**Product**
A movable riveting workstation: a collaborative robot arm with a rivet tool on a cabinet, which feeds itself with blind rivets and sets them in work standing beside it.

**Who needs it, and why**
- Sheet metal shops that run and repair their own machines. Hand riveting tires wrists and ties up a person.
- They can't wait for a maker's technician. A failed joint or tool must be changed in-house within two hours, with hand tools.

**Work**
- Blind rivets 6.4, body 10 to 14 mm, head 13 mm, steel mandrel 3.9 mm standing out 27 to 35 mm, poured in loose.
- One rivet every 10 s. Spent mandrels must not fall on the work or floor.
- Pull 30 kN in single strokes, at least 25 mm long, for heavier fasteners later.
- Reach 1.25 m from the arm's axis. The flange carries 10 kg, tool included.
- Tool flange to ISO 9409-1-50-4-M6, for the buyer's other tools.

**Place**
- Parked: within 1400 x 1250 mm of floor and 1900 mm high. Work deck 700 to 900 mm high.
- At most 200 kg. Two people move it. It stands without floor bolts.
- Indoor workshop; 230 V single phase, 1900 W; air at 6 bar.
- The front takes the buyer's own 22 mm push buttons.

**Safety**
- No finger reaches live mains parts (IP2X) behind any door that opens without a tool.
- Emergency stop of category 1 (IEC 60204-1), drive power off within 1.5 s.

**Business**
- 100 a year.
- Parts and labour at most 20,000 euros each.

**Our shop and suppliers**
- In-house: turning, milling, welding, sheet metal work, 3D printing, coating and assembly.
- Suppliers: foundries, moulders, forges, extruders, grinders, gear cutters, spring makers, board assemblers and catalogue parts.

## Design

**What the brief asks of the arm and the tool**

Two loads matter, and they hardly meet. The 30 kN pull runs between the rivet's head and its mandrel, so it closes inside the tool. The arm feels only weight and motion: 10 kg at 1.4 m is 137 N m at the shoulder, before the arm's own weight.

The cabinet stands free, so the arm must not throw it over. I estimate that it tips at about 940 N m and slews on its rubber soles at about 700. Ballast would spend the 200 kg, and floor bolts are ruled out. So the controller limits base and shoulder to 120°/s² with full load at full reach. That is 2.1 rad/s². 10 kg at 1.4 m then adds 41 N m, and the arm's own mass nearly as much again.

**Build the arm or buy it**

A ready 10 kg arm would take a large part of the 20,000 euros, and its joints would go back to their maker for repair. I build the arm around bought reducers, frameless motors, brakes and encoders. Six joints share one layout in three sizes.

The links are 700 and 586 mm. At the shoulder I estimate 324 N m standing still with 10 kg on top of the tool, and about 370 during the ramp with 10 kg, tool included.

| Joint | Asked, N m | Reducer rated / peak, N m | Motor x ratio x 0.8, N m |
|---|---|---|---|
| Shoulder | 324, 370 in the ramp | 281 / 459 | 3.7 x 120: 355 |
| Elbow | 145 | 140 / 217 | 1.6 x 120: 154 |
| Wrist 1 | 25 | 28 / 70 | 0.38 x 100: 30 |

The wrist's figure is 98 N at 258 mm, with the load's centre 125 mm in front of the flange. The wrists' own weight uses up most of what is left, so 10 kg on top of the tool exceeds the rating. Shoulder and elbow exceed their reducers' rated torque at full stretch, and the ramp asks 4% more than the shoulder's motor is rated for. Both stay open: mean torque and motor heat over a working cycle must be worked out, and a joint that exceeds its rating must grow. The next size up would cost mass and money for a pose that riveting seldom needs.

**Links and housings**

The upper arm is aluminium tube of 114.3 x 3.2, the forearm 88.9 x 3.2, both bonded and pinned on spigots. The T-shaped housings are sand cast in A356 with one core, then bored. At 100 machines a year, die casting tools wouldn't pay back. The wrist caps and the tool's shells are printed in nylon for the same reason. The three large caps are cast aluminium, because a post inside each leads heat from the drive board to the housing.

**30 kN at the end of an arm**

An air piston at 6 bar would need 30,000 / 0.6 = 50,000 mm², a diameter of 252 mm. A hydraulic intensifier in the cabinet would be smaller, but puts a high-pressure hose on six moving joints. An electric ball screw needs only the power and bus leads that the arm has anyway.

The motor gives 0.5 N m. Through 36:1, 38:23 and a lead of 4 mm, with 74% efficiency, that makes 34.7 kN; 6500 rpm gives 7.3 mm/s. The stroke is 31 mm. A roller thrust bearing and a ring load cell take the force into the 7075 gear case. Three toothed jaws in a cone grip the mandrel. The first 1.5 mm of pull shuts them, and the load cell ends it.

**From loose rivets to a mandrel that points up**

A magazine would need a person to stack rivets. Blowing them to the nose would need a hose on the arm. A vibratory bowl takes them loose. The mandrel is the heavy end, so it drops into a 5 mm slot at the outlet, too narrow for the 6.4 body. A blade pushes rivets that still lie down back into the bowl.

On the track the rivets hang by their heads, mandrel down, but the nose needs the mandrel up. A pneumatic slide takes one rivet 30 mm sideways into a fork, which turns it over. Both have end switches and need no servo. The bowl is one sand casting, milled and slit where the rivets leave. Shims under bowl and track set the step between them.

**Where the mandrels go**

Suction would add another hose. Instead the spindle is hollow. With the nose up, the mandrel slides back into a collector on the tool. Its flap is held by 170 N mm against an estimated 118 from 100 mandrels, and opens when the arm presses its trigger on a bar over the bin.

**A light cabinet that stays put**

The frame is welded square steel tube, 31.75 x 1.6, under 1.2 mm skins. Under the arm lies a 12.7 mm steel pad. The shoulder's brake holds 4 x 120 = 480 N m, and with the reducer's friction it slips at 480 / 0.8 = 600. If only two opposite bolts on the 170 mm circle resist that, each takes 3.5 kN, so the M8 bolts thread into steel and not into the deck. The deck is 4.76 mm aluminium: 15 kg, where steel would weigh 45 and could break the mass limit. Plate, sheet and bar are laser cut, bent, sawn and drilled in jigs, with no press tools.

With its rear feet under the frame, 425 mm from the middle, the cabinet would tip at about 630 N m. That is too little if mains or a drive fails at full speed and reach, because the brakes then close at once. The shoulder's passes on 600 N m. The arm, 324 / 9.81 = 33 kg m, turns about base and shoulder at 2.1 rad/s and pulls outward with 2 x 33 x 2.1² = 291 N at a height of 965 mm, which adds 281. So the rear and right feet stand on longer pads, 625 mm from the middle. Against 425 mm that adds 157 x 9.81 x 0.2 = 308 N m, the pads' own weight not counted: it tips at 938, and the stop asks 881. To the front the feet stay at 425 mm, where the cabinet alone holds 157 x 9.81 x 0.85 - 630 = 679. But the arm stands 775 mm behind them. The load's 98 N and the 33 x (600 - 324) / 39 = 234 N with which the braked arm presses down add 257, which makes 936. The 39 kg m² are the inertia of load and arm, 2 x 41 / 2.1.

Stretched upright, the arm asks more. Its brake then also makes it push sideways at the shoulder, with 33 x 600 / 39 = 508 N. That adds 490 and makes 1090 N m, for 2.1 x 39 / 600 = 0.14 s. The cabinet doesn't hold that, so the feet on the far side may lift for a moment. Half the speed would quarter the lift. The pads are 9.53 mm thick. 2 kN on one foot, 126 mm outside the rail, bends them at 166 MPa, where 6.35 mm would see 375.

Levelling casters roll the machine and then stand it on rubber soles. The front has holes for the buyer's buttons and has a recess of 800 x 300 x 120.

**Mains behind doors without a lock**

The doors open by a push. Two screwed polycarbonate hoods therefore cover the mains terminals, with no gap wider than 10 mm. The window for the breaker's lever is larger, but the breaker's nose fills it to within 1 mm all round. A stop button makes the controller ramp the arm down. After 1.2 s a safety relay drops two contactors, gate drivers and brakes, whatever the controller has done.

**Leads through the joints**

No cable hangs outside the arm. Two power cores and one bus lead run from board to board through a tube in each joint, whose bore passes their plugs. The tool connects through a blind-mate plug.

**Assembly is also the repair plan**

1. Weld and coat the frame, then fit casters, electrics, doors and deck.
2. Mount station, track, bowl and bin; shim track to nest and bowl to track. A hatch keeps their screws in reach.
3. Build each joint on the bench and set it on its seat. With only the cap off, a long key reaches its twelve captive screws at every 30° of turn.
4. Bond forearm and wrist into the upper arm.
5. Push the tool on two dowels and fasten it with six screws from behind. Floor and hatch close the cabinet last.

A buyer's fitter changes a joint or the tool by the same steps. The elbow and the first wrist joint are bonded to their tubes, so they are changed together with the link.

**Check against the brief**

- Floor space: met, about 1305 x 1205 parked, of 1400 x 1250. The elbow overhangs the rear by 125 mm, and the rear casters stand out by 205.
- Height: met, about 1725 of 1900. Deck: met, 785, between 700 and 900.
- Mass: 165 kg budgeted; a sum piece by piece gives 187. Both are under 200, but 13 kg is a thin margin for an estimate, so this isn't shown until a machine is weighed.
- Moving by two people, standing without bolts: to be tested. If mains or a drive fails at full speed and reach, the stop asks 881 N m of the 938 at which the cabinet tips to the rear, and of 936 to the front. All are estimates and lie close together, so this stop is to be tested with the arm out to the rear, out to the right and out to the front. With the arm stretched upright it is missed: the stop asks 1090 N m for 0.14 s, and feet may lift. A slower shoulder shortens the lift but doesn't end it. A brake that slips sooner must be worked out before release, and this stop tested too.
- Reach: met, 1250 asked, 1286 to the first wrist axis and 1400 with the wrist.
- 10 kg: within every reducer's peak while the motors drive, but over the rated torque of shoulder, elbow and wrist 1 at full stretch with the tool on top. With the tool included, the ramp is still 4% over the shoulder motor's rating. Heating to be tested. With the tool pointing outward the load's centre lies at 1286 + 258 = 1544 mm, not 1400. That adds 98 x 0.144 = 14 N m at the shoulder, so the sums must be redone for it. The brakes slip only at 600, 270 and 100 N m, over the reducers' peaks of 459, 217 and 70: the reducers' maker must allow such single shocks, or the brakes must be weaker.
- ISO flange: met, with four M6 and a 6 mm pin hole on a 50 mm circle, spigot 63 and recess 31.5. The tool's socket fills the middle of the recess, so a tool with a solid centring boss needs it taken out.
- Pull and stroke: 34.7 kN calculated and 31 mm; force to be tested. Single strokes only. Heavier fasteners will need another nosepiece, jaws and pusher, and tails under 5 mm to pass the hollow spindle. At 1000 MPa such a tail breaks at 19 kN, so the rest of the pull is only a reserve until the spindle has a wider bore.
- 10 s a rivet: to be tested. Pulling takes 10.5 / 7 = 1.5 s, and a 63° swing at 120°/s² takes 1.45 s.
- Rivet range and catching of mandrels: tooled for the stated sizes, to be tested.
- Air at 6 bar: met. The slide's 12 mm bore gives 113 x 0.6 = 68 N to move about 0.6 kg, and the turner carries only a printed fork.
- 1900 W: met by the sum, to be measured. Drives held to 25 A take 1200 W, controls and feeders 240 and the six brakes 48, before losses. With a tenth lost in the supplies that makes (1200 + 240 + 48) / 0.9 = 1653 W. Bursts of 32 A, which the drive supply could give, would draw 1824 / 0.9 = 2027 W, so the controller holds bursts to 25 A too. This slows the hardest starts.
- IP2X: met by the hoods, whose gaps of at most 10 mm keep out the 12 mm test finger. Stop: 1.2 s by the relay's setting, to be tested.
- Buyer's buttons: met with 22.3 mm holes, but the holes stay open until he fits them. They need blanking plugs, which aren't in the model yet.
- Two-hour repair: to be tested. The brakes have no hand release, so a dead arm must be propped, and a joint that stopped between two 30° steps must have its brake taken out before the key fits.
- Freeing someone pinned by a dead arm: missed. Each brake needs a hand release that works from outside without power and closes when let go, while a helper holds the arm up. Still to be worked out are a brake with a release lever that fits the joint, the lever's way past encoder and drive board, and its sealed passage through the housing.
- Cost: not costed. Parts and labour together must be priced against the 20,000 euros a machine before release. The arm built in-house, sand castings, printed shells and toolless sheet work serve it.

The model doesn't have the brakes' hand release yet, and the machine must not be released without it.

design.py (build123d, millimetres) builds the pieces and their assembly, and ends with product, the parts list, where each made piece names the folder of its shop programs. Part 1 of 5:

FILE: design.py
"""Riveting cobot workstation: cabinet, six-axis arm, electric rivet tool, bowl feeder, loading station and bin."""

import math
from contextlib import contextmanager
from types import SimpleNamespace as Sizes

from build123d import *


# ---------------------------------------------------------------- standards and features

PITCH = {2.5: 0.45, 3: 0.5, 4: 0.7, 5: 0.8, 6: 1, 8: 1.25, 10: 1.5, 12: 1.75}
CLEAR = {2.5: 2.9, 3: 3.4, 4: 4.5, 5: 5.5, 6: 6.6, 8: 9, 10: 11}
HEAD = {2.5: 4.5, 3: 5.5, 4: 7, 5: 8.5, 6: 10, 8: 13}  # ISO 4762
KEY = {2.5: 2, 3: 2.5, 4: 3, 5: 4, 6: 5, 8: 6}
SUNK = 2.24  # ISO 10642 head, in diameters
LEAD_IN = 0.5
SLIP = 0.04  # play of a pilot, on the diameter
WIDE_SLIP = 0.08  # the same, from 80 across
BEARING_FIT = 0.01  # k5 seat in a bearing, on the diameter
BOND = 0.06  # play of a bonded seat, on the diameter
DOWEL_PLAY = 0.03  # play of a dowel's free end, on the diameter
ADD, CUT = Mode.ADD, Mode.SUBTRACT
UP, DOWN, EAST, WEST, NORTH, SOUTH = (0, 0, 1), (0, 0, -1), (1, 0, 0), (-1, 0, 0), (0, 1, 0), (0, -1, 0)


def polar(r, angle):
    return r * math.cos(math.radians(angle)), r * math.sin(math.radians(angle))


def circle_of(d, count, z, start=0):
    """Evenly spaced spots on a circle about Z."""
    return [(*polar(d / 2, start + 360 * k / count), z) for k in range(count)]


def grid(xs, ys, z):
    return [(x, y, z) for x in xs for y in ys]


def both(v, middle=0):
    return middle - v, middle + v


def outline(*corners):
    """A closed sketch through corners (u, v) or (u, v, radius)."""
    points, turns = [Vector(c[0], c[1]) for c in corners], []
    for k, (p, c) in enumerate(zip(points, corners)):
        if len(c) < 3 or not c[2]:
            turns.append((p, None, p))
            continue
        a, b = (points[k - 1] - p).normalized(), (points[(k + 1) % len(points)] - p).normalized()
        half = math.radians(a.get_angle(b)) / 2
        leg = c[2] / math.tan(half)
        turns.append((p + a * leg, p + (a + b).normalized() * (c[2] / math.sin(half) - c[2]), p + b * leg))
    with BuildSketch() as sketch:
        with BuildLine():
            for (start, middle, end), (following, _, _) in zip(turns, turns[1:] + turns[:1]):
                if middle is not None:
                    ThreePointArc(start, middle, end)
                if (following - end).length > 1e-6:
                    Line(end, following)
        make_face()
    return sketch.sketch


def chamfered(corners):
    """Corners (u, v, size) become chamfers."""
    points, out = [Vector(c[0], c[1]) for c in corners], []
    for k, (p, c) in enumerate(zip(points, corners)):
        sides = (points[k - 1], points[(k + 1) % len(points)])
        out += [tuple(p + (q - p).normalized() * c[2])[:2] for q in sides] if len(c) > 2 else [c]
    return out


def spun(*corners, at=Location(), mode=ADD):
    """Revolves the half section (r, z) or (r, z, chamfer) about the Z of at."""
    revolve(at * (Plane.XZ * outline(*chamfered(corners))), Axis.Z.located(at), mode=mode)


def tube(bore, d, z0, z1, edge=0, **how):
    eased = (edge,) if edge else ()
    inner = eased if bore else ()
    spun((bore / 2, z0, *inner), (d / 2, z0, *eased), (d / 2, z1, *eased), (bore / 2, z1, *inner), **how)


def prism(sketch, start, end, plane=Plane.XY, mode=ADD):
    """Extrudes a sketch between two heights over a plane."""
    extrude(plane.offset(start) * sketch, end - start, dir=plane.z_dir, mode=mode)


def oblong(us, vs, r=0):
    return outline((us[0], vs[0], r), (us[1], vs[0], r), (us[1], vs[1], r), (us[0], vs[1], r))


def block(xs, ys, zs, r=0, mode=ADD):
    prism(oblong(xs, ys, r), *zs, mode=mode)


def hexagon(flats):
    return outline(*[polar(flats / math.sqrt(3), 60 * k) for k in range(6)])


def aimed(spot, way):
    """A place whose Z points that way."""
    return Plane(spot, z_dir=way).location


def holes(part, spots, way, d, depth, tap=False, blind=False, ream=False, counterbore=None, countersink=0, fine=0):
    """Drills at each spot. A tapped hole is drawn at its major diameter; a blind one goes on to the drill's point."""
    pitch = (fine or PITCH[d]) if tap else 0
    core = round(d - pitch + 0.01, 1) if tap else d
    drilled = depth + (1.5 * pitch + 0.2 if tap and blind else 0)
    section = [(0, 0)]
    if counterbore:
        section += [(counterbore[0] / 2, 0), (counterbore[0] / 2, -counterbore[1]), (d / 2, -counterbore[1])]
    else:
        section += [(countersink / 2, 0), (d / 2, (d - countersink) / 2)] if countersink else [(d / 2, 0)]
    section += [(d / 2, -depth)] + ([(core / 2, -depth), (core / 2, -drilled)] if drilled > depth else [])
    cutter = Solid.revolve((Plane.XZ * outline(*section, (0, -drilled - 0.3 * core * blind))).face(), 360, Axis.Z)
    with Locations(*[aimed(spot, -Vector(way)) for spot in spots]):
        add(cutter, mode=CUT)
    row = dict(spots=[tuple(s) for s in spots], way=tuple(way), d=d, pitch=pitch, core=core, depth=depth, drilled=drilled, tap=tap, blind=blind, ream=ream, counterbore=counterbore, countersink=countersink)
    part.holes = [*getattr(part, "holes", []), row]


def tapped(part, spots, way, d, grip):
    """Blind threads for screws that go in by grip."""
    holes(part, spots, way, d, round(grip + 1.5 * PITCH[d] + 0.05, 1), tap=True, blind=True)


def thread(part, d, pitch, z0, z1, male):
    """Lists a thread on the piece's own axis."""
    part.threads = [*getattr(part, "threads", []), {"male": male, "d": d, "pitch": pitch, "from": [0, 0, z0], "to": [0, 0, z1]}]


def finished(part):
    """The solid, with its hole table and its threads."""
    solid = part.part
    solid.holes = getattr(part, "holes", [])
    solid.threads = getattr(part, "threads", []) + [
        {"male": False, "d": row["d"], "pitch": row["pitch"], "from": list(spot), "to": list(Vector(spot) + Vector(row["way"]) * row["depth"])}
        for row in solid.holes if row["tap"] for spot in row["spots"]]
    return solid


def folded(path, t, r):
    """The section of a bent sheet: path is one of its faces, the metal lies to the left, r is the inside radius."""
    points = [Vector(*p) for p in path]
    ways = [(b - a).normalized() for a, b in zip(points, points[1:])]
    near, far = [], []
    for p, a, b in zip(points, ways[:1] + ways, ways + ways[-1:]):
        turn, left = a.cross(b).Z, Vector(-(a + b).Y, (a + b).X)
        radii = (0, 0) if abs(turn) < 1e-6 else (r + t, r) if turn > 0 else (r, r + t)
        near.append((p.X, p.Y, radii[0]))
        far.append((*tuple(p + left * (t / (1 + a.dot(b))))[:2], radii[1]))
    return outline(*near, *far[::-1])


def tray(xs, ys, t, walls):
    """A sheet folded up from z = 0 on four sides; walls: the heights at x0, x1, y0 and y1. Ears close the corners."""
    (x0, x1), (y0, y1), bend, gap = xs, ys, 2 * t, 0.3
    prism(folded([(x0, walls[0]), (x0, 0), (x1, 0), (x1, walls[1])], t, t), bend - y1, -bend - y0, Plane.XZ)
    prism(folded([(y0, walls[2]), (y0, 0), (y1, 0), (y1, walls[3])], t, t), x0 + bend, x1 - bend, Plane.YZ)
    for x, high in zip((x0, x1 - t), walls[:2]):
        block((x, x + t), (y0 + t + gap, y1 - t - gap), (bend + t, high))
    for y, high in zip((y0, y1 - t), walls[2:]):
        block((x0 + t, x1 - t), (y, y + t), (bend + t, high))


def make_screw(standard, d, length):
    with BuildPart() as part:
        tip, r = 0.12 * d, d / 2
        shank = [(0, -length), (r, -length, tip)]
        if standard == "ISO4762":
            spun(*shank, (r, 0), (HEAD[d] / 2, 0), (HEAD[d] / 2, d, 0.1 * d), (0, d))
            prism(hexagon(KEY[d]), 0.45 * d, d, mode=CUT)
        elif standard == "ISO7380":
            spun(*shank, (r, 0), (0.95 * d, 0), (0.95 * d, 0.1 * d), (0.75 * d, 0.37 * d), (0.45 * d, 0.55 * d), (0, 0.55 * d))
            prism(hexagon(0.62 * d), 0.2 * d, d, mode=CUT)
        elif standard == "ISO10642":
            spun(*shank, (r, r - SUNK * r), (SUNK * r, 0), (0, 0))
            prism(hexagon(0.62 * d), -0.44 * d, 0, mode=CUT)
        elif standard == "ISO4017":
            spun(*shank, (r, 0), (0, 0))
            prism(hexagon(1.6 * d), 0, 0.64 * d)
        else:
            spun((0, -length), (0.1 * d, -length), (r, 0.8 * d - length), (r, 0), (0.95 * d, 0), (0.95 * d, 0.45 * d), (0.62 * d, 0.83 * d), (0, 0.83 * d))
            for wide, long in ((0.1 * d, 0.45 * d), (0.45 * d, 0.1 * d)):
                block(both(wide), both(long), (0.35 * d, d), mode=CUT)
    return finished(part)


def make_ring(bore, d, high, edge=0):
    """A plain ring or pin on z = 0: dowels, washers, seals, magnet rings."""
    with BuildPart() as part:
        tube(bore, d, 0, high, edge)
    return finished(part)


def make_nut(d, flats, high):
    with BuildPart() as part:
        prism(hexagon(flats), 0, high)
        tube(0, d, 0, high, mode=CUT)
    return finished(part)


def make_o_ring(bore, cord):
    with BuildPart() as part:
        Torus((bore + cord) / 2, cord / 2)
    return finished(part)


BALL_BEARING_WIDTH, RACE = 7, 3.8


def ball_track(bore, play):
    """The row of balls, as a ridge on the inner ring."""
    r, middle = (bore + RACE) / 2 + play, BALL_BEARING_WIDTH / 2
    return [(r, 0), (r, middle - 1.5), (r + 0.7, middle - 1), (r + 0.7, middle + 1), (r, middle + 1.5), (r, BALL_BEARING_WIDTH)]


def make_inner_ring(bore):
    with BuildPart() as part:
        spun((bore / 2, BALL_BEARING_WIDTH), (bore / 2, 0), *ball_track(bore, 0))
    return finished(part)


def make_outer_ring(bore):
    with BuildPart() as part:
        spun((bore / 2 + 6, BALL_BEARING_WIDTH, 0.3), (bore / 2 + 6, 0, 0.3), *ball_track(bore, 0.05))
    return finished(part)


# ---------------------------------------------------------------- cabinet

WIDTH, DEPTH, CORNER = 1200, 1000, 50
CASTER_H, DECK, DECK_T, SKIN = 82, 785, 4.76, 1.21
HALF_W, HALF_D = WIDTH / 2, DEPTH / 2
FRAME_TOP = DECK - DECK_T
RECESS_W, RECESS_Z, RECESS_DEEP = 800, (155, 455), 120
OPENING_W, OPENING_Z = 700, (152, 652)
BUTTON_D, BUTTON_PITCH, BUTTON_Z = 22.3, 60, 548  # IEC 60947-5-1 panel holes
PANEL_X, PANEL_Z, PANEL_SQUARE, SWITCH_Z, SWITCH_APART = 400, 633, 230, 679, 150
BASE_X, BASE_Y = 350, 350
DECK_HOLE, DECK_HOLE_D = (480, 444), 45
# welded frame of square tube
TUBE, TUBE_WALL, TUBE_R = 31.75, 1.6, 1.6
PAD_T, ARM_PAD_T, ARM_PAD_FROM = 9.53, 12.7, 220
FRAME_FOOT = CASTER_H + PAD_T
POST_X, RAIL_Y = 530, HALF_D - SKIN - TUBE / 2
INNER_X, INNER_Y = POST_X - TUBE / 2, RAIL_Y - TUBE / 2
RAIL_Z = FRAME_FOOT + TUBE / 2, FRAME_TOP - TUBE / 2
CROSS_X, MIDDLE_RAIL_X, PROP_Y = ARM_PAD_FROM - TUBE / 2, -50, 260
LONG_PILOTS, SHORT_PILOTS, PILOT_D = 300, 180, 3.3
GUSSET, GUSSET_T, GUSSET_HOLE = 90, 7.94, 30
GUSSET_CORNERS = (1, -1), (-1, -1), (-1, 1)
CASTER_X, CASTER_Y, CASTER_HOLES, CASTER_PLATE = 525, 425, 70, 5
CASTER_PAD_X, CASTER_PAD_Y = 50, 65
# the right and rear feet stand further out, so that the cabinet stays down when the brakes close at full speed on an arm held out level;
# with the arm stretched upright, feet may still lift for a moment
CASTER_OUT_X, CASTER_OUT_Y, PAD_WAY_Z = 100, 200, (CASTER_H - 1, FRAME_FOOT + 0.5)
PAD_FROM_X, PAD_FROM_Y = CASTER_X - CASTER_PAD_X - 1, CASTER_Y - CASTER_PAD_Y - 1
FLOOR_T, RETURN = 0.76, 20
# doors: flush, on pivot pins behind their faces
DOOR_GAP, DOOR_DEEP, PIVOT_IN, PIVOT_D, DOOR_LIFT = 2, 20, 10, 5, 1
DOOR_W, DOOR_H = (OPENING_W - 3 * DOOR_GAP) / 2, OPENING_Z[1] - OPENING_Z[0] - 2 * DOOR_LIFT - 0.2
PIVOT_X, PIVOT_Y = HALF_W - PIVOT_IN, OPENING_W / 2 - DOOR_GAP - PIVOT_IN
DOOR_RAIL_W, DOOR_RAIL_T, LATCH_X, LATCH_HOLES, LATCH_H = 45, 4.76, HALF_W - 34, 22, 14
PIVOT_PRESS, STUD_OUT, STAY_LOOP = 0.03, 150, 90  # a stay cord above and an earth lead below each door
# rear and left side: fan, air inlet, mains inlet, isolator, controls and the hatch to the feeder's screws
FAN_AT, FAN, FAN_HOLES, INTAKE_AT = (370, 560), 120, 105, (-300, 240)
MAINS_AT, ISOLATOR_AT, REAR_STOP_AT, SWITCH_BODY = (380, 235), (380, 325), (440, 700), (45, 60)
# the air gear hangs outside on the rear skin, so that its bowl drains and its valve vents clear of all live parts
REGULATOR_AT, REGULATOR_HOLES, REGULATOR_OUT, AIR_AT, AIR_LEAD_AT = (0, 560), ((-48, 48), 14), 42, (-90, 560), (-20, 650)
STOP_AT, START_AT, PENDANT_AT, GUARD_AT = [(-380 + 50 * k, 690) for k in range(4)]
HATCH_Z, HATCH, HATCH_LAP = 470, (600, 340), 20
# electrical plate behind the doors; spots are (y, z)
PLATE_T, PLATE_HALF = 4.76, 210
CONTROLLER_AT, CONTROLLER = (0, 630), (245, 180, 45)
SUPPLY_AT, SUPPLY = (-40, 215), (278, 127, 83)
DIN_Z, DIN_Y, DIN_LONG, DIN_HOLES, EARTH_AT, LUG_LONG, EAR = 400, 30, 340, 160, (180, 480), 16, 7
BREAKER_Y, BREAKER, BREAKER_RAIL, BREAKER_HOLES, SHORT_POST, DIN_NOSE = -170, (36, 85, 70), 45, 14, 65, 44
LOWER_DUCT, UPPER_DUCT, CONTROL_DUCT, FLOOR_EARTH_Y = 325, 490, 520, 118
# The doors have no lock, so two screwed hoods shut in all mains terminals: one on the plate, one over gland and isolator.
# No opening is wider than 10 (IP2X), and their tops are closed
SHIELD_Z, SHIELD_T, SHIELD_OUT, SHIELD_HOLES, HOOD_GAP = (128, 505), 2, 120, (195, (160, 460)), 0.5
LEAD_SLOT, VENT, VENT_PITCH, VENT_LONG = 10, 6, 12, 80
SHIELD_SLOTS = (1, UPPER_DUCT, 92), (1, LOWER_DUCT, 92), (-1, UPPER_DUCT, 78), (-1, LOWER_DUCT, 26)  # side, height, reach from the plate
INLET_AT, INLET, INLET_HOLES, CLINCH_H = (380, 280), (110, 180), (38, 72), 2


def make_tube(length, pilots=0):
    """A frame member along X."""
    with BuildPart() as part:
        prism(oblong(both(TUBE / 2), both(TUBE / 2), TUBE_R), *both(length / 2), Plane.YZ)
        prism(oblong(both(TUBE / 2 - TUBE_WALL), both(TUBE / 2 - TUBE_WALL)), *both(length / 2), Plane.YZ, CUT)
        if pilots:
            holes(part, grid(both(pilots), [0], -TUBE / 2), UP, PILOT_D, TUBE_WALL)
    return finished(part)


def make_long_rail():
    return make_tube(2 * INNER_X, LONG_PILOTS)


def make_short_rail():
    return make_tube(2 * INNER_Y, SHORT_PILOTS)


def make_corner_post():
    return make_tube(FRAME_TOP - FRAME_FOOT)


def make_arm_post():
    return make_tube(FRAME_TOP - FRAME_FOOT - 2 * TUBE)


def make_arm_pad():
    """Origin under the arm's axis, on the top face."""
    x0, x1, y0, y1 = ARM_PAD_FROM - BASE_X, INNER_X - BASE_X, ARM_PAD_FROM - BASE_Y, INNER_Y - BASE_Y
    notch_x, notch_y, r = DECK_HOLE[0] - BASE_X, DECK_HOLE[1] - BASE_Y, DECK_HOLE_D / 2
    with BuildPart() as part:
        prism(outline((x0, y0), (x1, y0), (x1, notch_y - r), (notch_x - r, notch_y - r, r), (notch_x - r, y1), (x0, y1)), -ARM_PAD_T, 0)
        tube(0, SOCKET_D + 1, -ARM_PAD_T, 0, mode=CUT)
        holes(part, circle_of(FOOT_BOLTS, 4, 0), DOWN, 8, ARM_PAD_T, tap=True)
        holes(part, circle_of(FOOT_BOLTS, 2, 0, FOOT_DOWEL_AT), DOWN, FOOT_DOWEL, ARM_PAD_T, ream=True)
        tapped(part, circle_of(SOCKET_HOLES, 2, -ARM_PAD_T), UP, 3, 5)
    return finished(part)


def make_caster_pad(out_x=0, out_y=0):
    """Origin over the caster; the pad reaches back under the frame."""
    with BuildPart() as part:
        block((-CASTER_PAD_X - out_x, CASTER_PAD_X), (-CASTER_PAD_Y - out_y, CASTER_PAD_Y), (0, PAD_T), 5)
        holes(part, grid(both(CASTER_HOLES / 2), both(CASTER_HOLES / 2), PAD_T), DOWN, 6, PAD_T, tap=True)
    return finished(part)


def make_right_caster_pad():
    return make_caster_pad(out_x=CASTER_OUT_X)


def make_rear_caster_pad():
    return make_caster_pad(out_y=CASTER_OUT_Y)


def make_corner_caster_pad():
    return make_caster_pad(CASTER_OUT_X, CASTER_OUT_Y)


CASTER_PADS = {(-1, -1): ("Caster pad", make_caster_pad), (1, -1): ("Right caster pad", make_right_caster_pad),
               (-1, 1): ("Rear caster pad", make_rear_caster_pad), (1, 1): ("Corner caster pad", make_corner_caster_pad)}


def caster_place(sx, sy):
    return Pos(sx * CASTER_X + (CASTER_OUT_X if sx > 0 else 0), sy * CASTER_Y + (CASTER_OUT_Y if sy > 0 else 0), 0)


def make_gusset():
    with BuildPart() as part:
        prism(outline((0, 0, 5), (GUSSET, 0), (GUSSET, 12), (12, GUSSET), (0, GUSSET)), -GUSSET_T, 0)
        holes(part, [(GUSSET_HOLE, GUSSET_HOLE, 0)], DOWN, CLEAR[4], GUSSET_T)
    return finished(part)


def skin_wrap():
    """One face of the cabinet with its two rolled corners."""
    path = [(-HALF_W, CORNER - HALF_D), (-HALF_W, -HALF_D), (HALF_W, -HALF_D), (HALF_W, CORNER - HALF_D)]
    prism(folded(path, SKIN, CORNER - SKIN), CASTER_H, FRAME_TOP)


def on_skin(xs, zs):
    return [(x, -HALF_D, z) for x in xs for z in zs]


def make_front_skin():
    left, right = both(SWITCH_APART / 2, PANEL_X)
    with BuildPart() as part:
        skin_wrap()
        block(both(RECESS_W / 2), both(SKIN, -HALF_D), RECESS_Z, mode=CUT)
        block((HALF_W - CORNER, HALF_W + 1), (-CASTER_Y - CASTER_PAD_Y - 1, CORNER - HALF_D + 1), PAD_WAY_Z, mode=CUT)
        buttons = on_skin([PANEL_X + BUTTON_PITCH * (k - 1.5) for k in range(4)], [BUTTON_Z])
        holes(part, buttons + on_skin([right], [SWITCH_Z]), NORTH, BUTTON_D, SKIN)
        holes(part, on_skin([left], [SWITCH_Z]), NORTH, 10, SKIN)
        holes(part, on_skin(both(24, left), both(24, SWITCH_Z)) + on_skin(both(PANEL_SQUARE / 2, PANEL_X), both(PANEL_SQUARE / 2, PANEL_Z)), NORTH, 4.5, SKIN)
        holes(part, [spot for half in (19, 26) for spot in on_skin(both(half, right), both(half, SWITCH_Z))], NORTH, 5.5, SKIN)
    return finished(part)


def inlet_spots():
    return [(INLET_AT[0] + side * INLET_HOLES[0], INLET_AT[1] + side * INLET_HOLES[1]) for side in (-1, 1)]


def rear_nut_spots():
    return inlet_spots() + [(REGULATOR_AT[0] + x, REGULATOR_AT[1] + REGULATOR_HOLES[1]) for x in REGULATOR_HOLES[0]]


def make_rear_skin():
    """Drawn facing the front, so X is mirrored."""
    with BuildPart() as part:
        skin_wrap()
        for xs in ((PAD_FROM_X, CASTER_X + CASTER_PAD_X + 1), (-HALF_W - 1, -PAD_FROM_X)):
            block(xs, (-HALF_D - 1, CORNER - HALF_D + 1), PAD_WAY_Z, mode=CUT)
        for (x, z), long in ((FAN_AT, 88), (INTAKE_AT, 200)):
            with BuildSketch(Plane.XZ.offset(HALF_D)):
                with Locations((-x, z)), GridLocations(0, 11, 1, 9):
                    SlotOverall(long, 6)
            extrude(amount=-SKIN, mode=CUT)
        holes(part, on_skin(both(FAN_HOLES / 2, -FAN_AT[0]), both(FAN_HOLES / 2, FAN_AT[1])), NORTH, CLEAR[4], SKIN)
        for d, spots in ((16.3, (MAINS_AT, AIR_AT)), (12.3, [AIR_LEAD_AT]), (BUTTON_D, (ISOLATOR_AT, REAR_STOP_AT)), (5.4, rear_nut_spots())):
            holes(part, [(-x, -HALF_D, z) for x, z in spots], NORTH, d, SKIN)
    return finished(part)


def side_sheet():
    path = [(HALF_W - RETURN, CASTER_H), (HALF_W, CASTER_H), (HALF_W, FRAME_TOP), (HALF_W - RETURN, FRAME_TOP)]
    prism(folded(path, SKIN, SKIN), *both(HALF_D - CORNER), Plane.XZ)


def make_right_panel():
    with BuildPart() as part:
        side_sheet()
        block(both(SKIN, HALF_W), both(OPENING_W / 2), OPENING_Z, mode=CUT)
        for ys in ((-HALF_D, -PAD_FROM_Y), (PAD_FROM_Y, HALF_D)):
            block((HALF_W - RETURN - 1, HALF_W + 1), ys, PAD_WAY_Z, mode=CUT)
    return finished(part)


def hatch_spots(x):
    out = HATCH[0] / 2 + HATCH_LAP / 2
    return [(x, y, z) for y in (-out, 0, out) for z in both((HATCH[1] + HATCH_LAP) / 2, HATCH_Z)]


def make_left_panel():
    """Drawn facing the right, so Y is mirrored."""
    with BuildPart() as part:
        side_sheet()
        prism(oblong(both(HATCH[0] / 2), both(HATCH[1] / 2, HATCH_Z), 10), *both(SKIN, HALF_W), Plane.YZ, CUT)
        holes(part, [(HALF_W, -y, z) for y, z in (STOP_AT, START_AT, PENDANT_AT, GUARD_AT)], WEST, BUTTON_D, SKIN)
        holes(part, hatch_spots(HALF_W), WEST, 5.4, SKIN)
    return finished(part)


def make_hatch():
    """X across the cabinet's depth, Y upward."""
    with BuildPart() as part:
        block(both(HATCH[0] / 2 + HATCH_LAP), both(HATCH[1] / 2 + HATCH_LAP, HATCH_Z), (0, SKIN), 10)
        holes(part, [(y, z, SKIN) for _, y, z in hatch_spots(0)], DOWN, CLEAR[4], SKIN)
    return finished(part)


def make_clinch_nut():
    with BuildPart() as part:
        spun((2, -0.9), (2.7, -0.9), (2.7, 0), (3.95, 0), (3.95, CLINCH_H), (2, CLINCH_H))
    return finished(part)


def make_recess_liner():
    """Origin behind the middle of its back wall; Z points out of the recess."""
    middle, high, deep = sum(RECESS_Z) / 2, RECESS_Z[1] - RECESS_Z[0], RECESS_DEEP
    with BuildPart() as part:
        tray(both(RECESS_W / 2 + SKIN), both(high / 2 + SKIN), SKIN, [deep] * 4)
        holes(part, grid([-193], both(24, 307 - middle), 0) + grid([83, 168, 187, 206], both(9.5, 307 - middle), 0), UP, 4, SKIN)
        holes(part, [(-RECESS_W / 2, 0, 17)], WEST, 14, SKIN)
    return finished(part)


def make_door():
    """Origin on its face, in line with the pivot; Z points into the cabinet."""
    with BuildPart() as part:
        tray((-PIVOT_IN, DOOR_W - PIVOT_IN), both(DOOR_H / 2), SKIN, [DOOR_DEEP] * 4)
        for side in (1, -1):
            holes(part, [(0, side * DOOR_H / 2, PIVOT_IN)], (0, -side, 0), PIVOT_D + 0.25, SKIN)
            holes(part, [(STUD_OUT, side * DOOR_H / 2, PIVOT_IN)], (0, -side, 0), 4, SKIN)
    return finished(part)


def make_door_rail():
    edge = HALF_W - SKIN
    with BuildPart() as part:
        block((edge - DOOR_RAIL_W, edge), both(OPENING_W / 2 + 15), (0, DOOR_RAIL_T))
        holes(part, grid([PIVOT_X], both(PIVOT_Y), DOOR_RAIL_T), DOWN, PIVOT_D - PIVOT_PRESS, DOOR_RAIL_T, ream=True)
        holes(part, grid([LATCH_X], both(LATCH_HOLES) + both(PIVOT_Y - STUD_OUT), DOOR_RAIL_T), DOWN, 4, DOOR_RAIL_T, tap=True)
    return finished(part)


def make_door_latch():
    """Its two magnets reach the doors' inner faces; their push stroke is left out"""
    with BuildPart() as part:
        block((LATCH_X - 10, HALF_W - DOOR_DEEP - 5), both(LATCH_HOLES + 10), (-LATCH_H, 0), 1)
        for y in both(12):
            tube(0, 9, LATCH_X, HALF_W - SKIN, at=aimed((0, y, 5 - LATCH_H), EAST))
        holes(part, grid([LATCH_X], both(LATCH_HOLES), 0), DOWN, CLEAR[4], LATCH_H)
    return finished(part)


def make_stud():
    with BuildPart() as part:
        spun((0, 0), (2, 0), (2, 10, 0.5), (0, 10))
    return finished(part)


def floor_spots(z):
    return grid(both(LONG_PILOTS), both(RAIL_Y), z) + grid(both(POST_X), both(SHORT_PILOTS), z)


def make_floor():
    x0, x1, y0, y1 = CASTER_X - CASTER_PAD_X - 5, HALF_W - RETURN - 1, CASTER_Y - CASTER_PAD_Y - 15, HALF_D - SKIN - 1
    quarter = [(x1, y0, 3), (x0, y0, 5), (x0, y1, 3)]
    with BuildPart() as part:
        prism(outline(*[(sx * x, sy * y, r) for sx, sy in ((1, 1), (-1, 1), (-1, -1), (1, -1)) for x, y, r in quarter[::sx * sy]]), -FLOOR_T, 0)
        holes(part, floor_spots(0), DOWN, 5, FLOOR_T)
    return finished(part)


def gusset_spots(z):
    return [(sx * (INNER_X - GUSSET_HOLE), sy * (INNER_Y - GUSSET_HOLE), z) for sx, sy in GUSSET_CORNERS]


def shifted(spots, x, y):
    return [(a + x, b + y, c) for a, b, c in spots]


GROMMET_D, GROMMET_SQUEEZE, DECK_EARTH = 20, 0.4, (100, -100)


def lead_spots(z):
    return [(*spot, z) for spot in (BOWL_LEAD, TRACK_LEAD, FEEDER_BOX_AT, STATION_LEAD)]


def make_grommet(high):
    with BuildPart() as part:
        r = GROMMET_D / 2
        spun((LEAD_HOLE / 2, -1.5, 0.5), (r + 1.5, -1.5), (r + 1.5, 0), (r + GROMMET_SQUEEZE, 0), (r + GROMMET_SQUEEZE, high, 0.8), (LEAD_HOLE / 2, high, 0.5))
    return finished(part)


def make_deck():
    with BuildPart() as part:
        block(both(HALF_W), both(HALF_D), (-DECK_T, 0), CORNER)
        holes(part, [(*DECK_HOLE, 0), (BASE_X, BASE_Y, 0)], DOWN, DECK_HOLE_D, DECK_T)
        # holes under what stands on the deck
        holes(part, shifted(circle_of(FOOT_BOLTS, 4, 0) + circle_of(FOOT_BOLTS, 2, 0, FOOT_DOWEL_AT), BASE_X, BASE_Y) + buffer_spots(0), DOWN, CLEAR[8], DECK_T)
        holes(part, track_post_spots(0), DOWN, CLEAR[6], DECK_T)
        holes(part, stand_spots(0) + feeder_box_spots(0), DOWN, CLEAR[5], DECK_T)
        holes(part, lead_spots(0), DOWN, GROMMET_D, DECK_T)
        holes(part, gusset_spots(0) + shifted(bin_plate_spots(0), *BIN_PLATE_AT) + [(*DECK_EARTH, 0)], DOWN, 4, DECK_T, tap=True)
    return finished(part)


def ear_spots(at, size, z):
    return grid([at[0]], both(size[1] / 2 + EAR, at[1]), z)


def shield_spots(z):
    return grid(both(SHIELD_HOLES[0]), SHIELD_HOLES[1], z)


def breaker_spots(z):
    return grid(both(BREAKER_HOLES, BREAKER_Y), [DIN_Z], z)


def make_electrical_plate():
    """X across the cabinet's depth, Y upward; the controller hangs over a window."""
    with BuildPart() as part:
        block(both(PLATE_HALF), (FRAME_FOOT + 4, FRAME_TOP - 4), (0, PLATE_T), 5)
        block(both(PLATE_HALF - 40), both(CONTROLLER[1] / 2 - 10, CONTROLLER_AT[1]), (0, PLATE_T), 10, mode=CUT)
        holes(part, grid(both(SHORT_PILOTS), RAIL_Z, PLATE_T), DOWN, 5, PLATE_T)
        ears = [spot for unit in ((CONTROLLER_AT, CONTROLLER), (SUPPLY_AT, SUPPLY)) for spot in ear_spots(*unit, PLATE_T)]
        rails = grid(both(DIN_HOLES, DIN_Y), [DIN_Z], PLATE_T) + breaker_spots(PLATE_T)
        holes(part, ears + rails + [(*EARTH_AT, PLATE_T)] + shield_spots(PLATE_T), DOWN, 4, PLATE_T, tap=True)
    return finished(part)


def vents(plane, count, long):
    """A row of slots through a hood's wall."""
    with BuildSketch() as row:
        with GridLocations(VENT_PITCH, 0, count, 1):
            SlotOverall(long, VENT, rotation=90)
    prism(row.sketch, *both(2 * SHIELD_T), plane, CUT)


def make_shield():
    """Origin on its face; Z points to the plate, so X is mirrored. Its slots slip over the leads, and the breaker's lever looks through a window."""
    deep = SHIELD_OUT + SHIELD_T
    with BuildPart() as part:
        tray(both(PLATE_HALF), SHIELD_Z, SHIELD_T, [deep - HOOD_GAP] * 4)
        block(both(BREAKER[0] / 2 + 1, -BREAKER_Y), both(DIN_NOSE / 2 + 1, DIN_Z), (0, SHIELD_T), 1, mode=CUT)
        for side, z, reach in SHIELD_SLOTS:
            prism(oblong(both(LEAD_SLOT / 2, z), (deep - reach, deep + LEAD_SLOT), 4), *both(2 * SHIELD_T, -side * PLATE_HALF), Plane.YZ, CUT)
        prism(oblong(both(LEAD_SLOT / 2, -FLOOR_EARTH_Y), (deep - 26, deep + LEAD_SLOT), 4), *both(2 * SHIELD_T, -SHIELD_Z[0]), Plane.XZ, CUT)
        vents(Plane((0, SUPPLY_AT[1], 0)), 23, VENT_LONG)
        vents(Plane((0, SHIELD_Z[1] - 28, 0)), 23, VENT_LONG / 3)
        for x in both(PLATE_HALF):
            vents(Plane((x, SUPPLY_AT[1], deep / 2), x_dir=NORTH, z_dir=EAST), 10, VENT_LONG)
        holes(part, shield_spots(0), UP, CLEAR[4], SHIELD_T)
    return finished(part)


def make_inlet_cover():
    """Origin on its face; Z points to the skin, so X is mirrored."""
    deep, half = SHORT_POST + CLINCH_H + SHIELD_T, INLET[0] / 2
    with BuildPart() as part:
        tray(both(half), both(INLET[1] / 2), SHIELD_T, [deep - HOOD_GAP] * 4)
        prism(oblong(both(LEAD_SLOT / 2, ISOLATOR_AT[1] - INLET_AT[1]), (12, deep + LEAD_SLOT), 4), *both(2 * SHIELD_T, half), Plane.YZ, CUT)
        holes(part, [(INLET_AT[0] - x, z - INLET_AT[1], 0) for x, z in inlet_spots()], UP, CLEAR[4], SHIELD_T)
    return finished(part)


def make_shield_post(long):
    with BuildPart() as part:
        prism(hexagon(8), 0, long)
        tube(0, 4, -6, 0)
        tapped(part, [(0, 0, long)], DOWN, 4, 8)
        thread(part, 4, PITCH[4], 0, -6, True)
    return finished(part)


def make_air_regulator():
    """Filter regulator and dump valve on their bracket. Origin on the skin; Y points up, and the air runs toward +X."""
    (xs, y), filter_axis, valve_axis = REGULATOR_HOLES, *(aimed((x, 0, REGULATOR_OUT), NORTH) for x in both(20))
    with BuildPart() as part:
        block((xs[0] - EAR, xs[1] + EAR), (-EAR, y + EAR), (0, 2), 3)
        block(both(20), both(EAR), (2, REGULATOR_OUT - 20))
        block(both(40), both(20), both(20, REGULATOR_OUT), 3)
        spun((0, -105), (3, -105), (3, -95), (18, -95, 8), (18, -20), (15, -20), (15, 62, 3), (0, 62), at=filter_axis)
        spun((0, -45), (7, -45, 1), (7, 20), (11, 20), (11, 50, 1), (0, 50), at=valve_axis)
        tube(0, 34, 20, 30, at=Pos(-20, 0, REGULATOR_OUT))
        tube(7.2, 12, 40, 62, at=aimed((0, 0, REGULATOR_OUT), WEST))
        holes(part, grid(xs, [y], 2), DOWN, CLEAR[4], 2)
    return finished(part)


def make_wall_unit(size, louvres):
    """A bought box with an ear above and below."""
    wide, high, deep = size
    with BuildPart() as part:
        block(both(wide / 2), both(high / 2), (0, deep), 3)
        block(both(15), both(high / 2 + 2 * EAR), (0, 2), 3)
        holes(part, ear_spots((0, 0), size, 2), DOWN, CLEAR[4], 2)
        with Locations((0, 0, deep)), GridLocations(12, 0, louvres, 1):
            Box(4, high * 0.6, 4, mode=CUT)
    return finished(part)


def make_din_rail(long, screws):
    """EN 60715 top hat, 35 x 7.5."""
    with BuildPart() as part:
        half = [(13.5, 0), (13.5, 6.5), (17.5, 6.5), (17.5, 7.5), (12.5, 7.5), (12.5, 1)]
        prism(outline(*half, *[(-y, z) for y, z in half[::-1]]), *both(long / 2), Plane.YZ)
        holes(part, grid(both(screws), [0], 1), DOWN, CLEAR[4], 1)
    return finished(part)


def make_din_module(wide, high, deep):
    """A bought module whose two catches snap over the rail's lips."""
    half = [(21, 22), (21, 4), (high / 2, 4), (high / 2, deep - 20), (DIN_NOSE / 2, deep - 20), (DIN_NOSE / 2, deep)]
    lip = [(16, 7.5), (16, 22), (17.55, 22), (17.55, 6.45), (17, 6.45), (17.8, 4), (19, 4), (19, 22)]
    with BuildPart() as part:
        prism(outline(*lip, *half, *[(-y, z) for y, z in (lip + half)[::-1]]), *both(wide / 2), Plane.YZ)
    return finished(part)


def make_lug():
    """A ring for M4, with its barrel along -Y."""
    with BuildPart() as part:
        tube(4.3, 9, 0, 1)
        block(both(2), (-LUG_LONG, -4), (0, 1))
        block(both(2), (-LUG_LONG, -7), (0, 4))
    return finished(part)


def make_fan():
    with BuildPart() as part:
        block(both(FAN / 2), both(FAN / 2), (0, 25), 6)
        tube(42, FAN - 6, 0, 25, mode=CUT)
        with Locations((0, 0, 12.5)), PolarLocations(39, 7):
            Box(40, 22, 1.5, rotation=(40, 0, 0))
        # finger guard on the inner side
        for d in range(52, FAN - 6, 14):
            tube(d - 1.6, d + 1.6, 25, 26.6)
        for angle in (45, 135):
            prism(Rot(0, 0, angle) * oblong(both(FAN / 2 + 5), both(0.8)), 25, 26.6)
        holes(part, grid(both(FAN_HOLES / 2), both(FAN_HOLES / 2), 0), UP, 4, 12, tap=True)
    return finished(part)


def make_bulkhead(bore):
    """A gland or air coupling, M16 x 1.5; Z points out of the panel."""
    with BuildPart() as part:
        prism(hexagon(20), 0, 4)
        spun((0, -12), (8, -12), (8, 6), (9.5, 6), (9.5, 20, 3), (0, 20))
        tube(0, bore, -12, 20, mode=CUT)
        thread(part, 16, 1.5, -12, 0, True)
    return finished(part)


def make_lock_nut(d):
    with BuildPart() as part:
        prism(hexagon(d + 6), -SKIN - 5, -SKIN)
        tube(0, d, -SKIN - 5, -SKIN, mode=CUT)
        thread(part, d, 1.5, -SKIN - 5, -SKIN, False)
    return finished(part)


def make_control(head, high):
    """A button, switch or socket for a 22 mm hole; Z points out of the panel."""
    with BuildPart() as part:
        spun((0, -40), (10, -40), (10, -14), (11, -14), (11, 0), (15, 0), (15, 8), (9, 8), (9, high - 12), (head / 2, high - 12), (head / 2, high, 3), (0, high))
        thread(part, 22, 1.5, -14, 0, True)
    return finished(part)


def make_switch_body():
    """The isolator's contacts; the collar screws on behind the panel."""
    wide, deep = SWITCH_BODY
    with BuildPart() as part:
        block(both(wide / 2), both(wide / 2), (-deep, -SKIN), 4)
        tube(0, 22, -41, -SKIN, mode=CUT)
        thread(part, 22, 1.5, -15, -SKIN, False)
    return finished(part)


def make_small_gland():
    """M12 x 1.5, drawn with a 5.5 lead in it."""
    with BuildPart() as part:
        prism(hexagon(15), 0, 3.5)
        spun((0, -8), (6, -8), (6, 5.5), (8.4, 5.5), (8.4, 22, 2.4), (0, 22))
        tube(0, 5.7, -8, 22, mode=CUT)
        thread(part, 12, 1.5, -8, 0, True)
    return finished(part)


CASTER_AXLE = Pos(0, 60, 21) * Rot(0, 90, 0)
SOLE_D, SOLE_T = 54, 4  # rubber under the levelling pad, which grips the floor


def make_caster_body():
    """Levelling caster: swivel plate, body with its window, and the wheel's fork."""
    with BuildPart() as part:
        block(both(45), both(45), (CASTER_H - CASTER_PLATE, CASTER_H), 8)
        spun((0, 1), (43, 1, 2), (43, 23, 1), (36, 23), (34, 66), (30, 70), (30, CASTER_H - CASTER_PLATE), (0, CASTER_H - CASTER_PLATE))
        prism(outline((25, 4), (79, 4, 10), (78, 38, 14), (54, 62, 10), (25, 66)), *both(19), Plane.YZ)
        block(both(11), (41, 90), (0, 44), mode=CUT)
        tube(0, 8.05, *both(17), at=CASTER_AXLE, mode=CUT)
        tube(0, 60, 0, 60, mode=CUT)
        prism(outline((0, 0), polar(60, -68), polar(60, 10)), 23, 56, mode=CUT)
        holes(part, grid(both(CASTER_HOLES / 2), both(CASTER_HOLES / 2), CASTER_H), DOWN, CLEAR[6], CASTER_PLATE)
    return finished(part)


def make_caster_adjuster():
    """Thumb wheel, spindle and floor pad."""
    with BuildPart() as part:
        spun((0, SOLE_T), (SOLE_D / 2, SOLE_T), (SOLE_D / 2, 12, 2), (6, 12), (6, 24), (29.5, 24, 1), (29.5, 36), (26, 37), (26, 41), (29.5, 42), (29.5, 54, 1), (10, 54), (10, 60), (0, 60))
    return finished(part)


def make_caster_wheel():
    with BuildPart() as part:
        tube(0, 36, *both(10.95), 3)
        tube(0, 8, *both(16.9))
    return finished(part)


# ---------------------------------------------------------------- arm

UPPER_ARM, FOREARM = 700, 586
BASE_TURN, SHOULDER_TURN, ELBOW_TURN, WRIST_1_TURN, WRIST_2_TURN = 131.5, 183.5, 63.8, -112.7, 237
FOOT_D, FOOT_H, FOOT_RIM, FOOT_BOLTS, FOOT_FLOOR, FOOT_SEAT = 190, 78, 12, 170, 7, 15
FOOT_DOWEL, FOOT_DOWEL_AT, FOOT_DOWEL_DEEP, FOOT_SLOT = 8, 45, 9.5, 10  # one dowel stands in a round hole, the other in a slot
UPPER_TUBE, FORE_TUBE, LINK_WALL, SPIGOT, LINK_PIN = 114.3, 88.9, 3.2, 35, 5
BEND_DROP, BEND_REACH = 67, 100
ROOT_H, ROOT_T, COLLAR_H = 42, 9, 45
FLANGE_H, SEAM, CAP_T, CAP_SEAM = 44, 0.5, 3.5, 16
SOCKET_D, SOCKET_HOLES = 26, 36  # base socket under the foot
ISO_SPIGOT, ISO_RECESS, ISO_BOLTS = 63, 31.5, 50  # ISO 9409-1-50-4-M6

# Each joint is drawn from its output seat (z = 0) toward its cap; its branch points along +X. All inside sizes
OUTER_SCREWS, SPLINE_SCREWS, SLEEVE_SCREWS, CAP_SCREWS = 12, 12, 4, 4
PILOT_DEEP, CORD, STANDOFFS, READ_HEAD_T, BOARD_T, RING_H, FLAT = 4, 1.5, (5, 6), 1.6, 1.6, 3, 0.7
TUBE_PRESS, RING_PRESS, BUSH_PLAY, BUSH_STEP, NOSE_END = 0.05, 0.02, 0.25, 0.4, 3.5
TUBE_FOOT, TUBE_EDGE, RING_HUB_GRIP, RING_HUB_H, RING_HUB_MOUTH, PULLER_GROOVE = -1, 0.3, 4.5, 8.5, 1, (5.3, 7.3)
KEY_WAY = {3: 3.2, 4: 3.8, 5: 5}  # holes that pass a screw's key, but not its head
# a cable tube's bore passes the harness with its plugs on: an XT30 takes 11.5, an XT60 17.5, and the bus lead lies along the plug's flat
SMALL = Sizes(name="Wrist", shaft=20, bore=15, tube=14, tube_bore=12, tube_stock=14.287, rotor_seat=23, stack=42, ring=29, ring_bore=16, board=72, board_hole=18,
              bearing="BEARING 6804", clip=(18, 1.2, 2.5), clip_grams=1.2, power="XT30", motor="VH 3")
LARGE = Sizes(name="Large", shaft=30, bore=23, tube=20.5, tube_bore=18.5, tube_stock=20.637, rotor_seat=33.5, stack=58, ring=42, ring_bore=24, board=98, board_hole=26,
              bearing="ball bearing 6806-2Z 30x42x7", clip=(27.6, 1.5, 3.4), clip_grams=3, power="XT60", motor="Mini-Fit 6")
# each brake, times the ratio, comes to about its reducer's peak torque
LARGE_BRAKE = Sizes(name="Large", d=76, h=18, screw=25, torque=4, grams=420)
ELBOW_BRAKE = Sizes(name="Elbow", d=66, h=14, screw=20, torque=1.8, grams=250)
WRIST_BRAKE = Sizes(name="Wrist", d=56, h=14, screw=20, torque=0.8, grams=150)


def joint_sizes(**given):
    """A joint's sizes, with the heights of its stack."""
    J = Sizes(**given)
    J.skirt = J.gear + 1
    J.web_foot = J.flange + J.spline_h
    J.web_top = J.web_foot + J.web
    J.front_top = J.web_top + J.front
    J.front_bearing = J.front_top + 2 - BALL_BEARING_WIDTH
    J.seal = J.front_bearing - 5
    J.stator_foot = J.front_top + 4
    J.rear_bearing = J.stator_foot + J.stator_h + 2
    J.sleeve_top = J.rear_bearing + BALL_BEARING_WIDTH + 2
    J.brake_top = J.sleeve_top + J.brake.h
    J.read_head = J.brake_top + STANDOFFS[0]
    J.motor_ring, J.output_ring = J.read_head - 1 - RING_H, J.read_head + READ_HEAD_T + 1
    J.board = J.read_head + READ_HEAD_T + STANDOFFS[1]
    J.nose = J.web_foot - 0.5 - J.generator
    J.journals = (J.nose + J.generator, J.front_bearing + BALL_BEARING_WIDTH), (J.rear_bearing, J.sleeve_top - 0.5)
    J.cap_circle = (J.d + J.bore) / 2
    J.grip = J.outer_screw - J.flange - J.ring_h
    J.ceiling = J.web_foot - 1.5
    J.lift = J.outer_screw + J.screw + 0.5 - J.ceiling
    return J


SHOULDER = joint_sizes(name="Shoulder", kit=LARGE, brake=LARGE_BRAKE, core=2.6, d=150, long=194, axis=102, branch=90, bore=138, pilot=112, seat=17, screw=5, cap_screw=3,
                       size=32, ratio=120, gear=142, ring_h=27, outer_circle=132, outer_screw=45, spline=110, spline_h=42, spline_circle=100, spline_screw=20, cup=80, generator=14,
                       flange=7, web=9, web_hole=84, front=8, front_d=134, sleeve_circle=118, sleeve_lip=6, sleeve_screw=25, sleeve=102, stator=94, stator_h=38, rotor=56,
                       gear_grams=(1350, 1300, 450), motor_grams=(760, 240), motor="3.7 N m, 900 W", rated=281, peak=459)
ELBOW = joint_sizes(name="Elbow", kit=LARGE, brake=ELBOW_BRAKE, core=2.2, d=118, long=162, axis=80, branch=72, bore=106, pilot=86, seat=13, screw=4, cap_screw=3,
                    size=25, ratio=120, gear=110, ring_h=22, outer_circle=102, outer_screw=35, spline=85, spline_h=34, spline_circle=77, spline_screw=16, cup=62, generator=11,
                    flange=6, web=8, web_hole=64, front=7, front_d=104, sleeve_circle=93, sleeve_lip=5, sleeve_screw=20, sleeve=83, stator=76, stator_h=27, rotor=45,
                    gear_grams=(640, 600, 200), motor_grams=(390, 100), motor="1.6 N m, 500 W", rated=140, peak=217)
WRIST = joint_sizes(name="Wrist", kit=SMALL, brake=WRIST_BRAKE, core=1.6, d=89, long=132, axis=62, branch=52, bore=78, pilot=60, seat=11, screw=3, cap_screw=2.5,
                    size=17, ratio=100, gear=80, ring_h=19, outer_circle=74, outer_screw=30, spline=60, spline_h=26.5, spline_circle=54, spline_screw=12, cup=42, generator=9,
                    flange=5, web=6, web_hole=44, front=6, front_d=75.5, sleeve_circle=66, sleeve_lip=4, sleeve_screw=16, sleeve=56, stator=50, stator_h=21, rotor=32,
                    gear_grams=(290, 260, 80), motor_grams=(115, 42), motor="0.38 N m, 200 W", rated=28, peak=70)
UPPER_TUBE_LONG = UPPER_ARM - SHOULDER.branch - ROOT_H - ELBOW.branch
FORE_TUBE_LONG = FOREARM - BEND_REACH - WRIST.branch
DOWEL_AT, SLEEVE_AT, SPLINE_DOWEL_AT, CAP_AT, STANDOFF_AT, BRAKE_AT = 180 / OUTER_SCREWS, 180 / SPLINE_SCREWS, 45, 45, 60, 0
# A joint comes off its seat as a closed module. Its outer screws are captive, and a long key reaches them through the web from under the cap.
# The seats are clocked so that holes and screws line up in the parked pose, and again at every 30 degrees from it
SCREW_STEP = 360 / OUTER_SCREWS
FOOT_CLOCK, SHOULDER_CLOCK, BEND_CLOCK, WRIST_CLOCK = (turn % SCREW_STEP for turn in (BASE_TURN, SHOULDER_TURN, -ELBOW_TURN, -WRIST_2_TURN))
WRIST_1_CLOCK = (WRIST_1_TURN + WRIST_CLOCK) % SCREW_STEP


def clocked(angle):
    return Rot(0, 0, angle)


def branch_face(J):
    """The seat on a housing's branch: Z points out of it."""
    return Pos(J.branch, 0, J.axis) * Rot(0, 90, 0)


def moved(at, spots):
    return [tuple((at * Pos(*spot)).position) for spot in spots]


def heading(at, way):
    return tuple(round(v, 6) for v in (at * Pos(*way)).position - at.position)


def seat(part, J, at=Location()):
    """Pilot, screw circle and clocking dowel for a joint's output flange."""
    spun((0, -PILOT_DEEP), (J.pilot / 2, -PILOT_DEEP), (J.pilot / 2, -LEAD_IN), (J.pilot / 2 + LEAD_IN, 0), (0, 0), at=at, mode=CUT)
    tapped(part, moved(at, circle_of(J.outer_circle, OUTER_SCREWS, 0)), heading(at, DOWN), J.screw, J.grip)
    holes(part, moved(at, circle_of(J.outer_circle, 1, 0, DOWEL_AT)), heading(at, DOWN), J.screw, J.screw + 2, blind=True, ream=True)


def spigot_d(link):
    """A spigot leaves a bond line in the tube's bore as drawn."""
    return link - 2 * LINK_WALL - 0.3


def spigot(link, at, bore=0):
    spun((bore / 2, 0), (spigot_d(link) / 2, 0), (spigot_d(link) / 2, SPIGOT, 1), (bore / 2, SPIGOT), at=at)


def link_pin(part, link, at, side):
    """The pin that locks a bonded spigot, on the far side"""
    holes(part, moved(at, [(side[0] * spigot_d(link) / 2, side[1] * spigot_d(link) / 2, SPIGOT / 2)]), heading(at, -Vector(side)), LINK_PIN, 7, ream=True)


def branch_d(J, link=0):
    return min(link or J.d, J.d - 1)


def branch_room(J, link=0, mode=CUT):
    """What the core leaves hollow in a branch."""
    at, opening = branch_face(J), spigot_d(link) - 11 if link else J.pilot - 6
    wide = branch_d(J, link) - 13
    clip = J.axis - J.web_top - 5
    with BuildSketch(Plane(at)) as room:
        Circle(wide / 2)
        with Locations((clip + wide / 2, 0)):
            Rectangle(wide, wide, mode=CUT)
    with BuildSketch(Plane(at)) as mouth:
        Circle(opening / 2)
    extrude(Pos(-J.branch, 0, 0) * room.sketch, J.branch - J.seat, dir=EAST, mode=mode)
    start = J.branch - J.skirt / 2 - 4
    extrude(Pos(-J.seat - 1, 0, 0) * (mouth.sketch & room.sketch), J.seat + 2 - start, dir=EAST, mode=mode)
    extrude(Pos(-start, 0, 0) * mouth.sketch, start + (SPIGOT if link else 0), dir=EAST, mode=mode)

def has_seam(J):
    """A line runs round the housing under its cap, but not on the elbow."""
    return J is not ELBOW


def make_housing(J, link=0, pin_side=EAST, seat_clock=0, web_clock=0):
    """A T-shaped casting; its branch ends in a seat for the next joint, or in a spigot for a link tube. Pockets under its web let the outer screws back out."""
    at = branch_face(J)
    with BuildPart() as part:
        tube(0, J.d, SEAM, J.long)
        tube(0, branch_d(J, link), -J.branch, 0, at=at)
        if link:
            spigot(link, at)
        spun((0, SEAM), (J.skirt / 2 + LEAD_IN, SEAM), (J.skirt / 2, SEAM + 1), (J.skirt / 2, J.ceiling), (J.spline / 2, J.ceiling), (J.spline / 2, J.web_foot),
             (J.web_hole / 2, J.web_foot), (J.web_hole / 2, J.web_top, LEAD_IN), (J.bore / 2, J.web_top), (J.bore / 2, J.long - 1), (J.bore / 2 + LEAD_IN, J.long), (0, J.long), mode=CUT)
        branch_room(J, link)
        if has_seam(J):
            tube(J.d - 0.8, J.d + 2, *both(0.4, J.long - CAP_SEAM), mode=CUT)
        holes(part, circle_of(J.spline_circle, SPLINE_SCREWS, J.web_foot, web_clock), UP, CLEAR[J.screw], J.web)
        holes(part, circle_of(J.spline_circle, 1, J.web_foot, web_clock + SPLINE_DOWEL_AT), UP, J.screw, J.web, ream=True)
        holes(part, circle_of(J.sleeve_circle, SLEEVE_SCREWS, J.ceiling, web_clock + SLEEVE_AT), UP, J.screw, J.web_top - J.ceiling, tap=True)
        over_screws = circle_of(J.outer_circle, OUTER_SCREWS, J.ceiling, web_clock)
        holes(part, over_screws, UP, KEY_WAY[J.screw], J.web_top - J.ceiling)
        holes(part, over_screws, UP, HEAD[J.screw] + 0.5, J.lift, blind=True)
        if J.kit is LARGE:
            holes(part, circle_of(J.cap_circle, 1, J.long, CAP_PIN_AT), DOWN, CAP_PIN[0], CAP_PIN[1] - CAP_PIN_OUT, blind=True, ream=True)
        tapped(part, circle_of(J.cap_circle, CAP_SCREWS, J.long, CAP_AT), DOWN, J.cap_screw, 6.3)
        if link:
            link_pin(part, link, at, pin_side)
        else:
            seat(part, J, at * clocked(seat_clock))
    return finished(part)


def make_shoulder_housing():
    return make_housing(SHOULDER, seat_clock=SHOULDER_CLOCK)


def make_elbow_housing():
    return make_housing(ELBOW, UPPER_TUBE, WEST)


def make_wrist_1_housing():
    return make_housing(WRIST, FORE_TUBE, EAST, web_clock=WRIST_1_CLOCK)


def make_wrist_housing():
    return make_housing(WRIST, seat_clock=WRIST_CLOCK)


def foot_pocket(overrun):
    """Room for a bolt's head and key: a vee that opens to the outside."""
    out, apex = FOOT_D / 2 + overrun, SHOULDER.d / 2 - 2
    return outline((out, apex - out), (out, out - apex), (apex, 0, 9.9))


def foot_slot():
    """It points at the round dowel hole, so the second dowel only clocks the foot."""
    with BuildSketch() as slot:
        with PolarLocations(FOOT_BOLTS / 2, 1, FOOT_DOWEL_AT + 180):
            SlotOverall(FOOT_SLOT, FOOT_DOWEL + DOWEL_PLAY)
    return slot.sketch


def make_foot():
    """Origin on its seat."""
    J, r = SHOULDER, FOOT_D / 2
    with BuildPart() as part:
        spun((J.pilot / 2 - 3, 0), (J.d / 2, 0, LEAD_IN), (J.d / 2, -6), (r, FOOT_RIM - FOOT_H), (r, -FOOT_H, 1), (66, -FOOT_H, 1), (66, -J.seat - 15), (J.pilot / 2 - 3, -J.seat))
        for angle in range(0, 360, 90):
            prism(Rot(0, 0, angle) * foot_pocket(5), FOOT_SEAT - FOOT_H, 0, mode=CUT)
        holes(part, circle_of(FOOT_BOLTS, 4, FOOT_SEAT - FOOT_H), DOWN, CLEAR[8], FOOT_SEAT, counterbore=(14, FOOT_SEAT - FOOT_FLOOR))
        holes(part, circle_of(FOOT_BOLTS, 1, -FOOT_H, FOOT_DOWEL_AT), UP, FOOT_DOWEL + DOWEL_PLAY, FOOT_DOWEL_DEEP, blind=True, ream=True)
        prism(foot_slot(), -FOOT_H, FOOT_DOWEL_DEEP - FOOT_H, mode=CUT)
        seat(part, J, clocked(FOOT_CLOCK))
    return finished(part)


def pilot_r(bore):
    return (bore - (SLIP if bore < 80 else WIDE_SLIP)) / 2


def flange_rim(J):
    return J.skirt / 2 - 0.2


def make_output_flange(J):
    """Centres the flexspline by its rigid rim, clear of the diaphragm, and carries the ring that closes the turning gap. The cable tube is pressed down to a shoulder."""
    way, bore, rim, groove = J.kit.tube_bore / 2 + TUBE_EDGE, (J.kit.tube - TUBE_PRESS) / 2, flange_rim(J), J.skirt / 2 - 1.25
    low, high = both(1, (J.flange + 1) / 2)
    pilot, hat, hub = pilot_r(J.pilot), pilot_r(J.spline + 4), J.cup / 2 - 3
    with BuildPart() as part:
        spun((bore, TUBE_FOOT), (way, TUBE_FOOT), (way, -2.5, LEAD_IN), (pilot, -2.5, LEAD_IN), (pilot, 0), (rim, 0, 0.3), (rim, low), (groove, low), (groove, high), (rim, high), (rim, J.flange, 0.3),
             (hat, J.flange), (hat, J.flange + 1.2, 0.3), (hub, J.flange + 1.2), (hub, J.flange + 3, LEAD_IN), (bore, J.flange + 3, LEAD_IN))
        holes(part, circle_of(J.outer_circle, OUTER_SCREWS, J.flange), DOWN, CLEAR[J.screw], J.flange)
        holes(part, circle_of(J.outer_circle, 1, J.flange, DOWEL_AT), DOWN, J.screw + 0.1, J.flange)
    return finished(part)


def cable_tube_long(J):
    return J.output_ring + RING_HUB_GRIP - TUBE_FOOT


def make_cable_tube(J):
    """Ground outside, for the flange, the tail bush and the ring's hub."""
    return make_ring(J.kit.tube_bore, J.kit.tube, cable_tube_long(J), TUBE_EDGE)


def make_ring_hub(kit):
    """Carries the output encoder's ring. Its shoulder stops on the tube's end and so sets the ring's gap; a puller hooks into its groove. Its mouth is flared for the harness."""
    bore, way, seat, collar = (kit.tube - RING_PRESS) / 2, kit.tube_bore / 2 + TUBE_EDGE, (kit.ring_bore - BOND) / 2, kit.ring_bore / 2 + 0.5
    low, high = PULLER_GROOVE
    with BuildPart() as part:
        spun((bore, 0, 0.3), (seat, 0, 0.3), (seat, RING_H), (collar, RING_H), (collar, low), (collar - 1, low), (collar - 1, high), (collar, high), (collar, RING_HUB_H, 0.3),
             (way, RING_HUB_H, RING_HUB_MOUTH), (way, RING_HUB_GRIP), (bore, RING_HUB_GRIP))
    return finished(part)


def roller_track(J, play):
    """The vee of the crossed roller bearing, from below upward."""
    r, middle, vee = J.spline / 2 + 2 + play, J.ring_h / 2 + 1.5, J.screw * 0.7
    return [(r, 3), (r, middle - vee), (r + vee, middle), (r, middle + vee), (r, J.ring_h)]
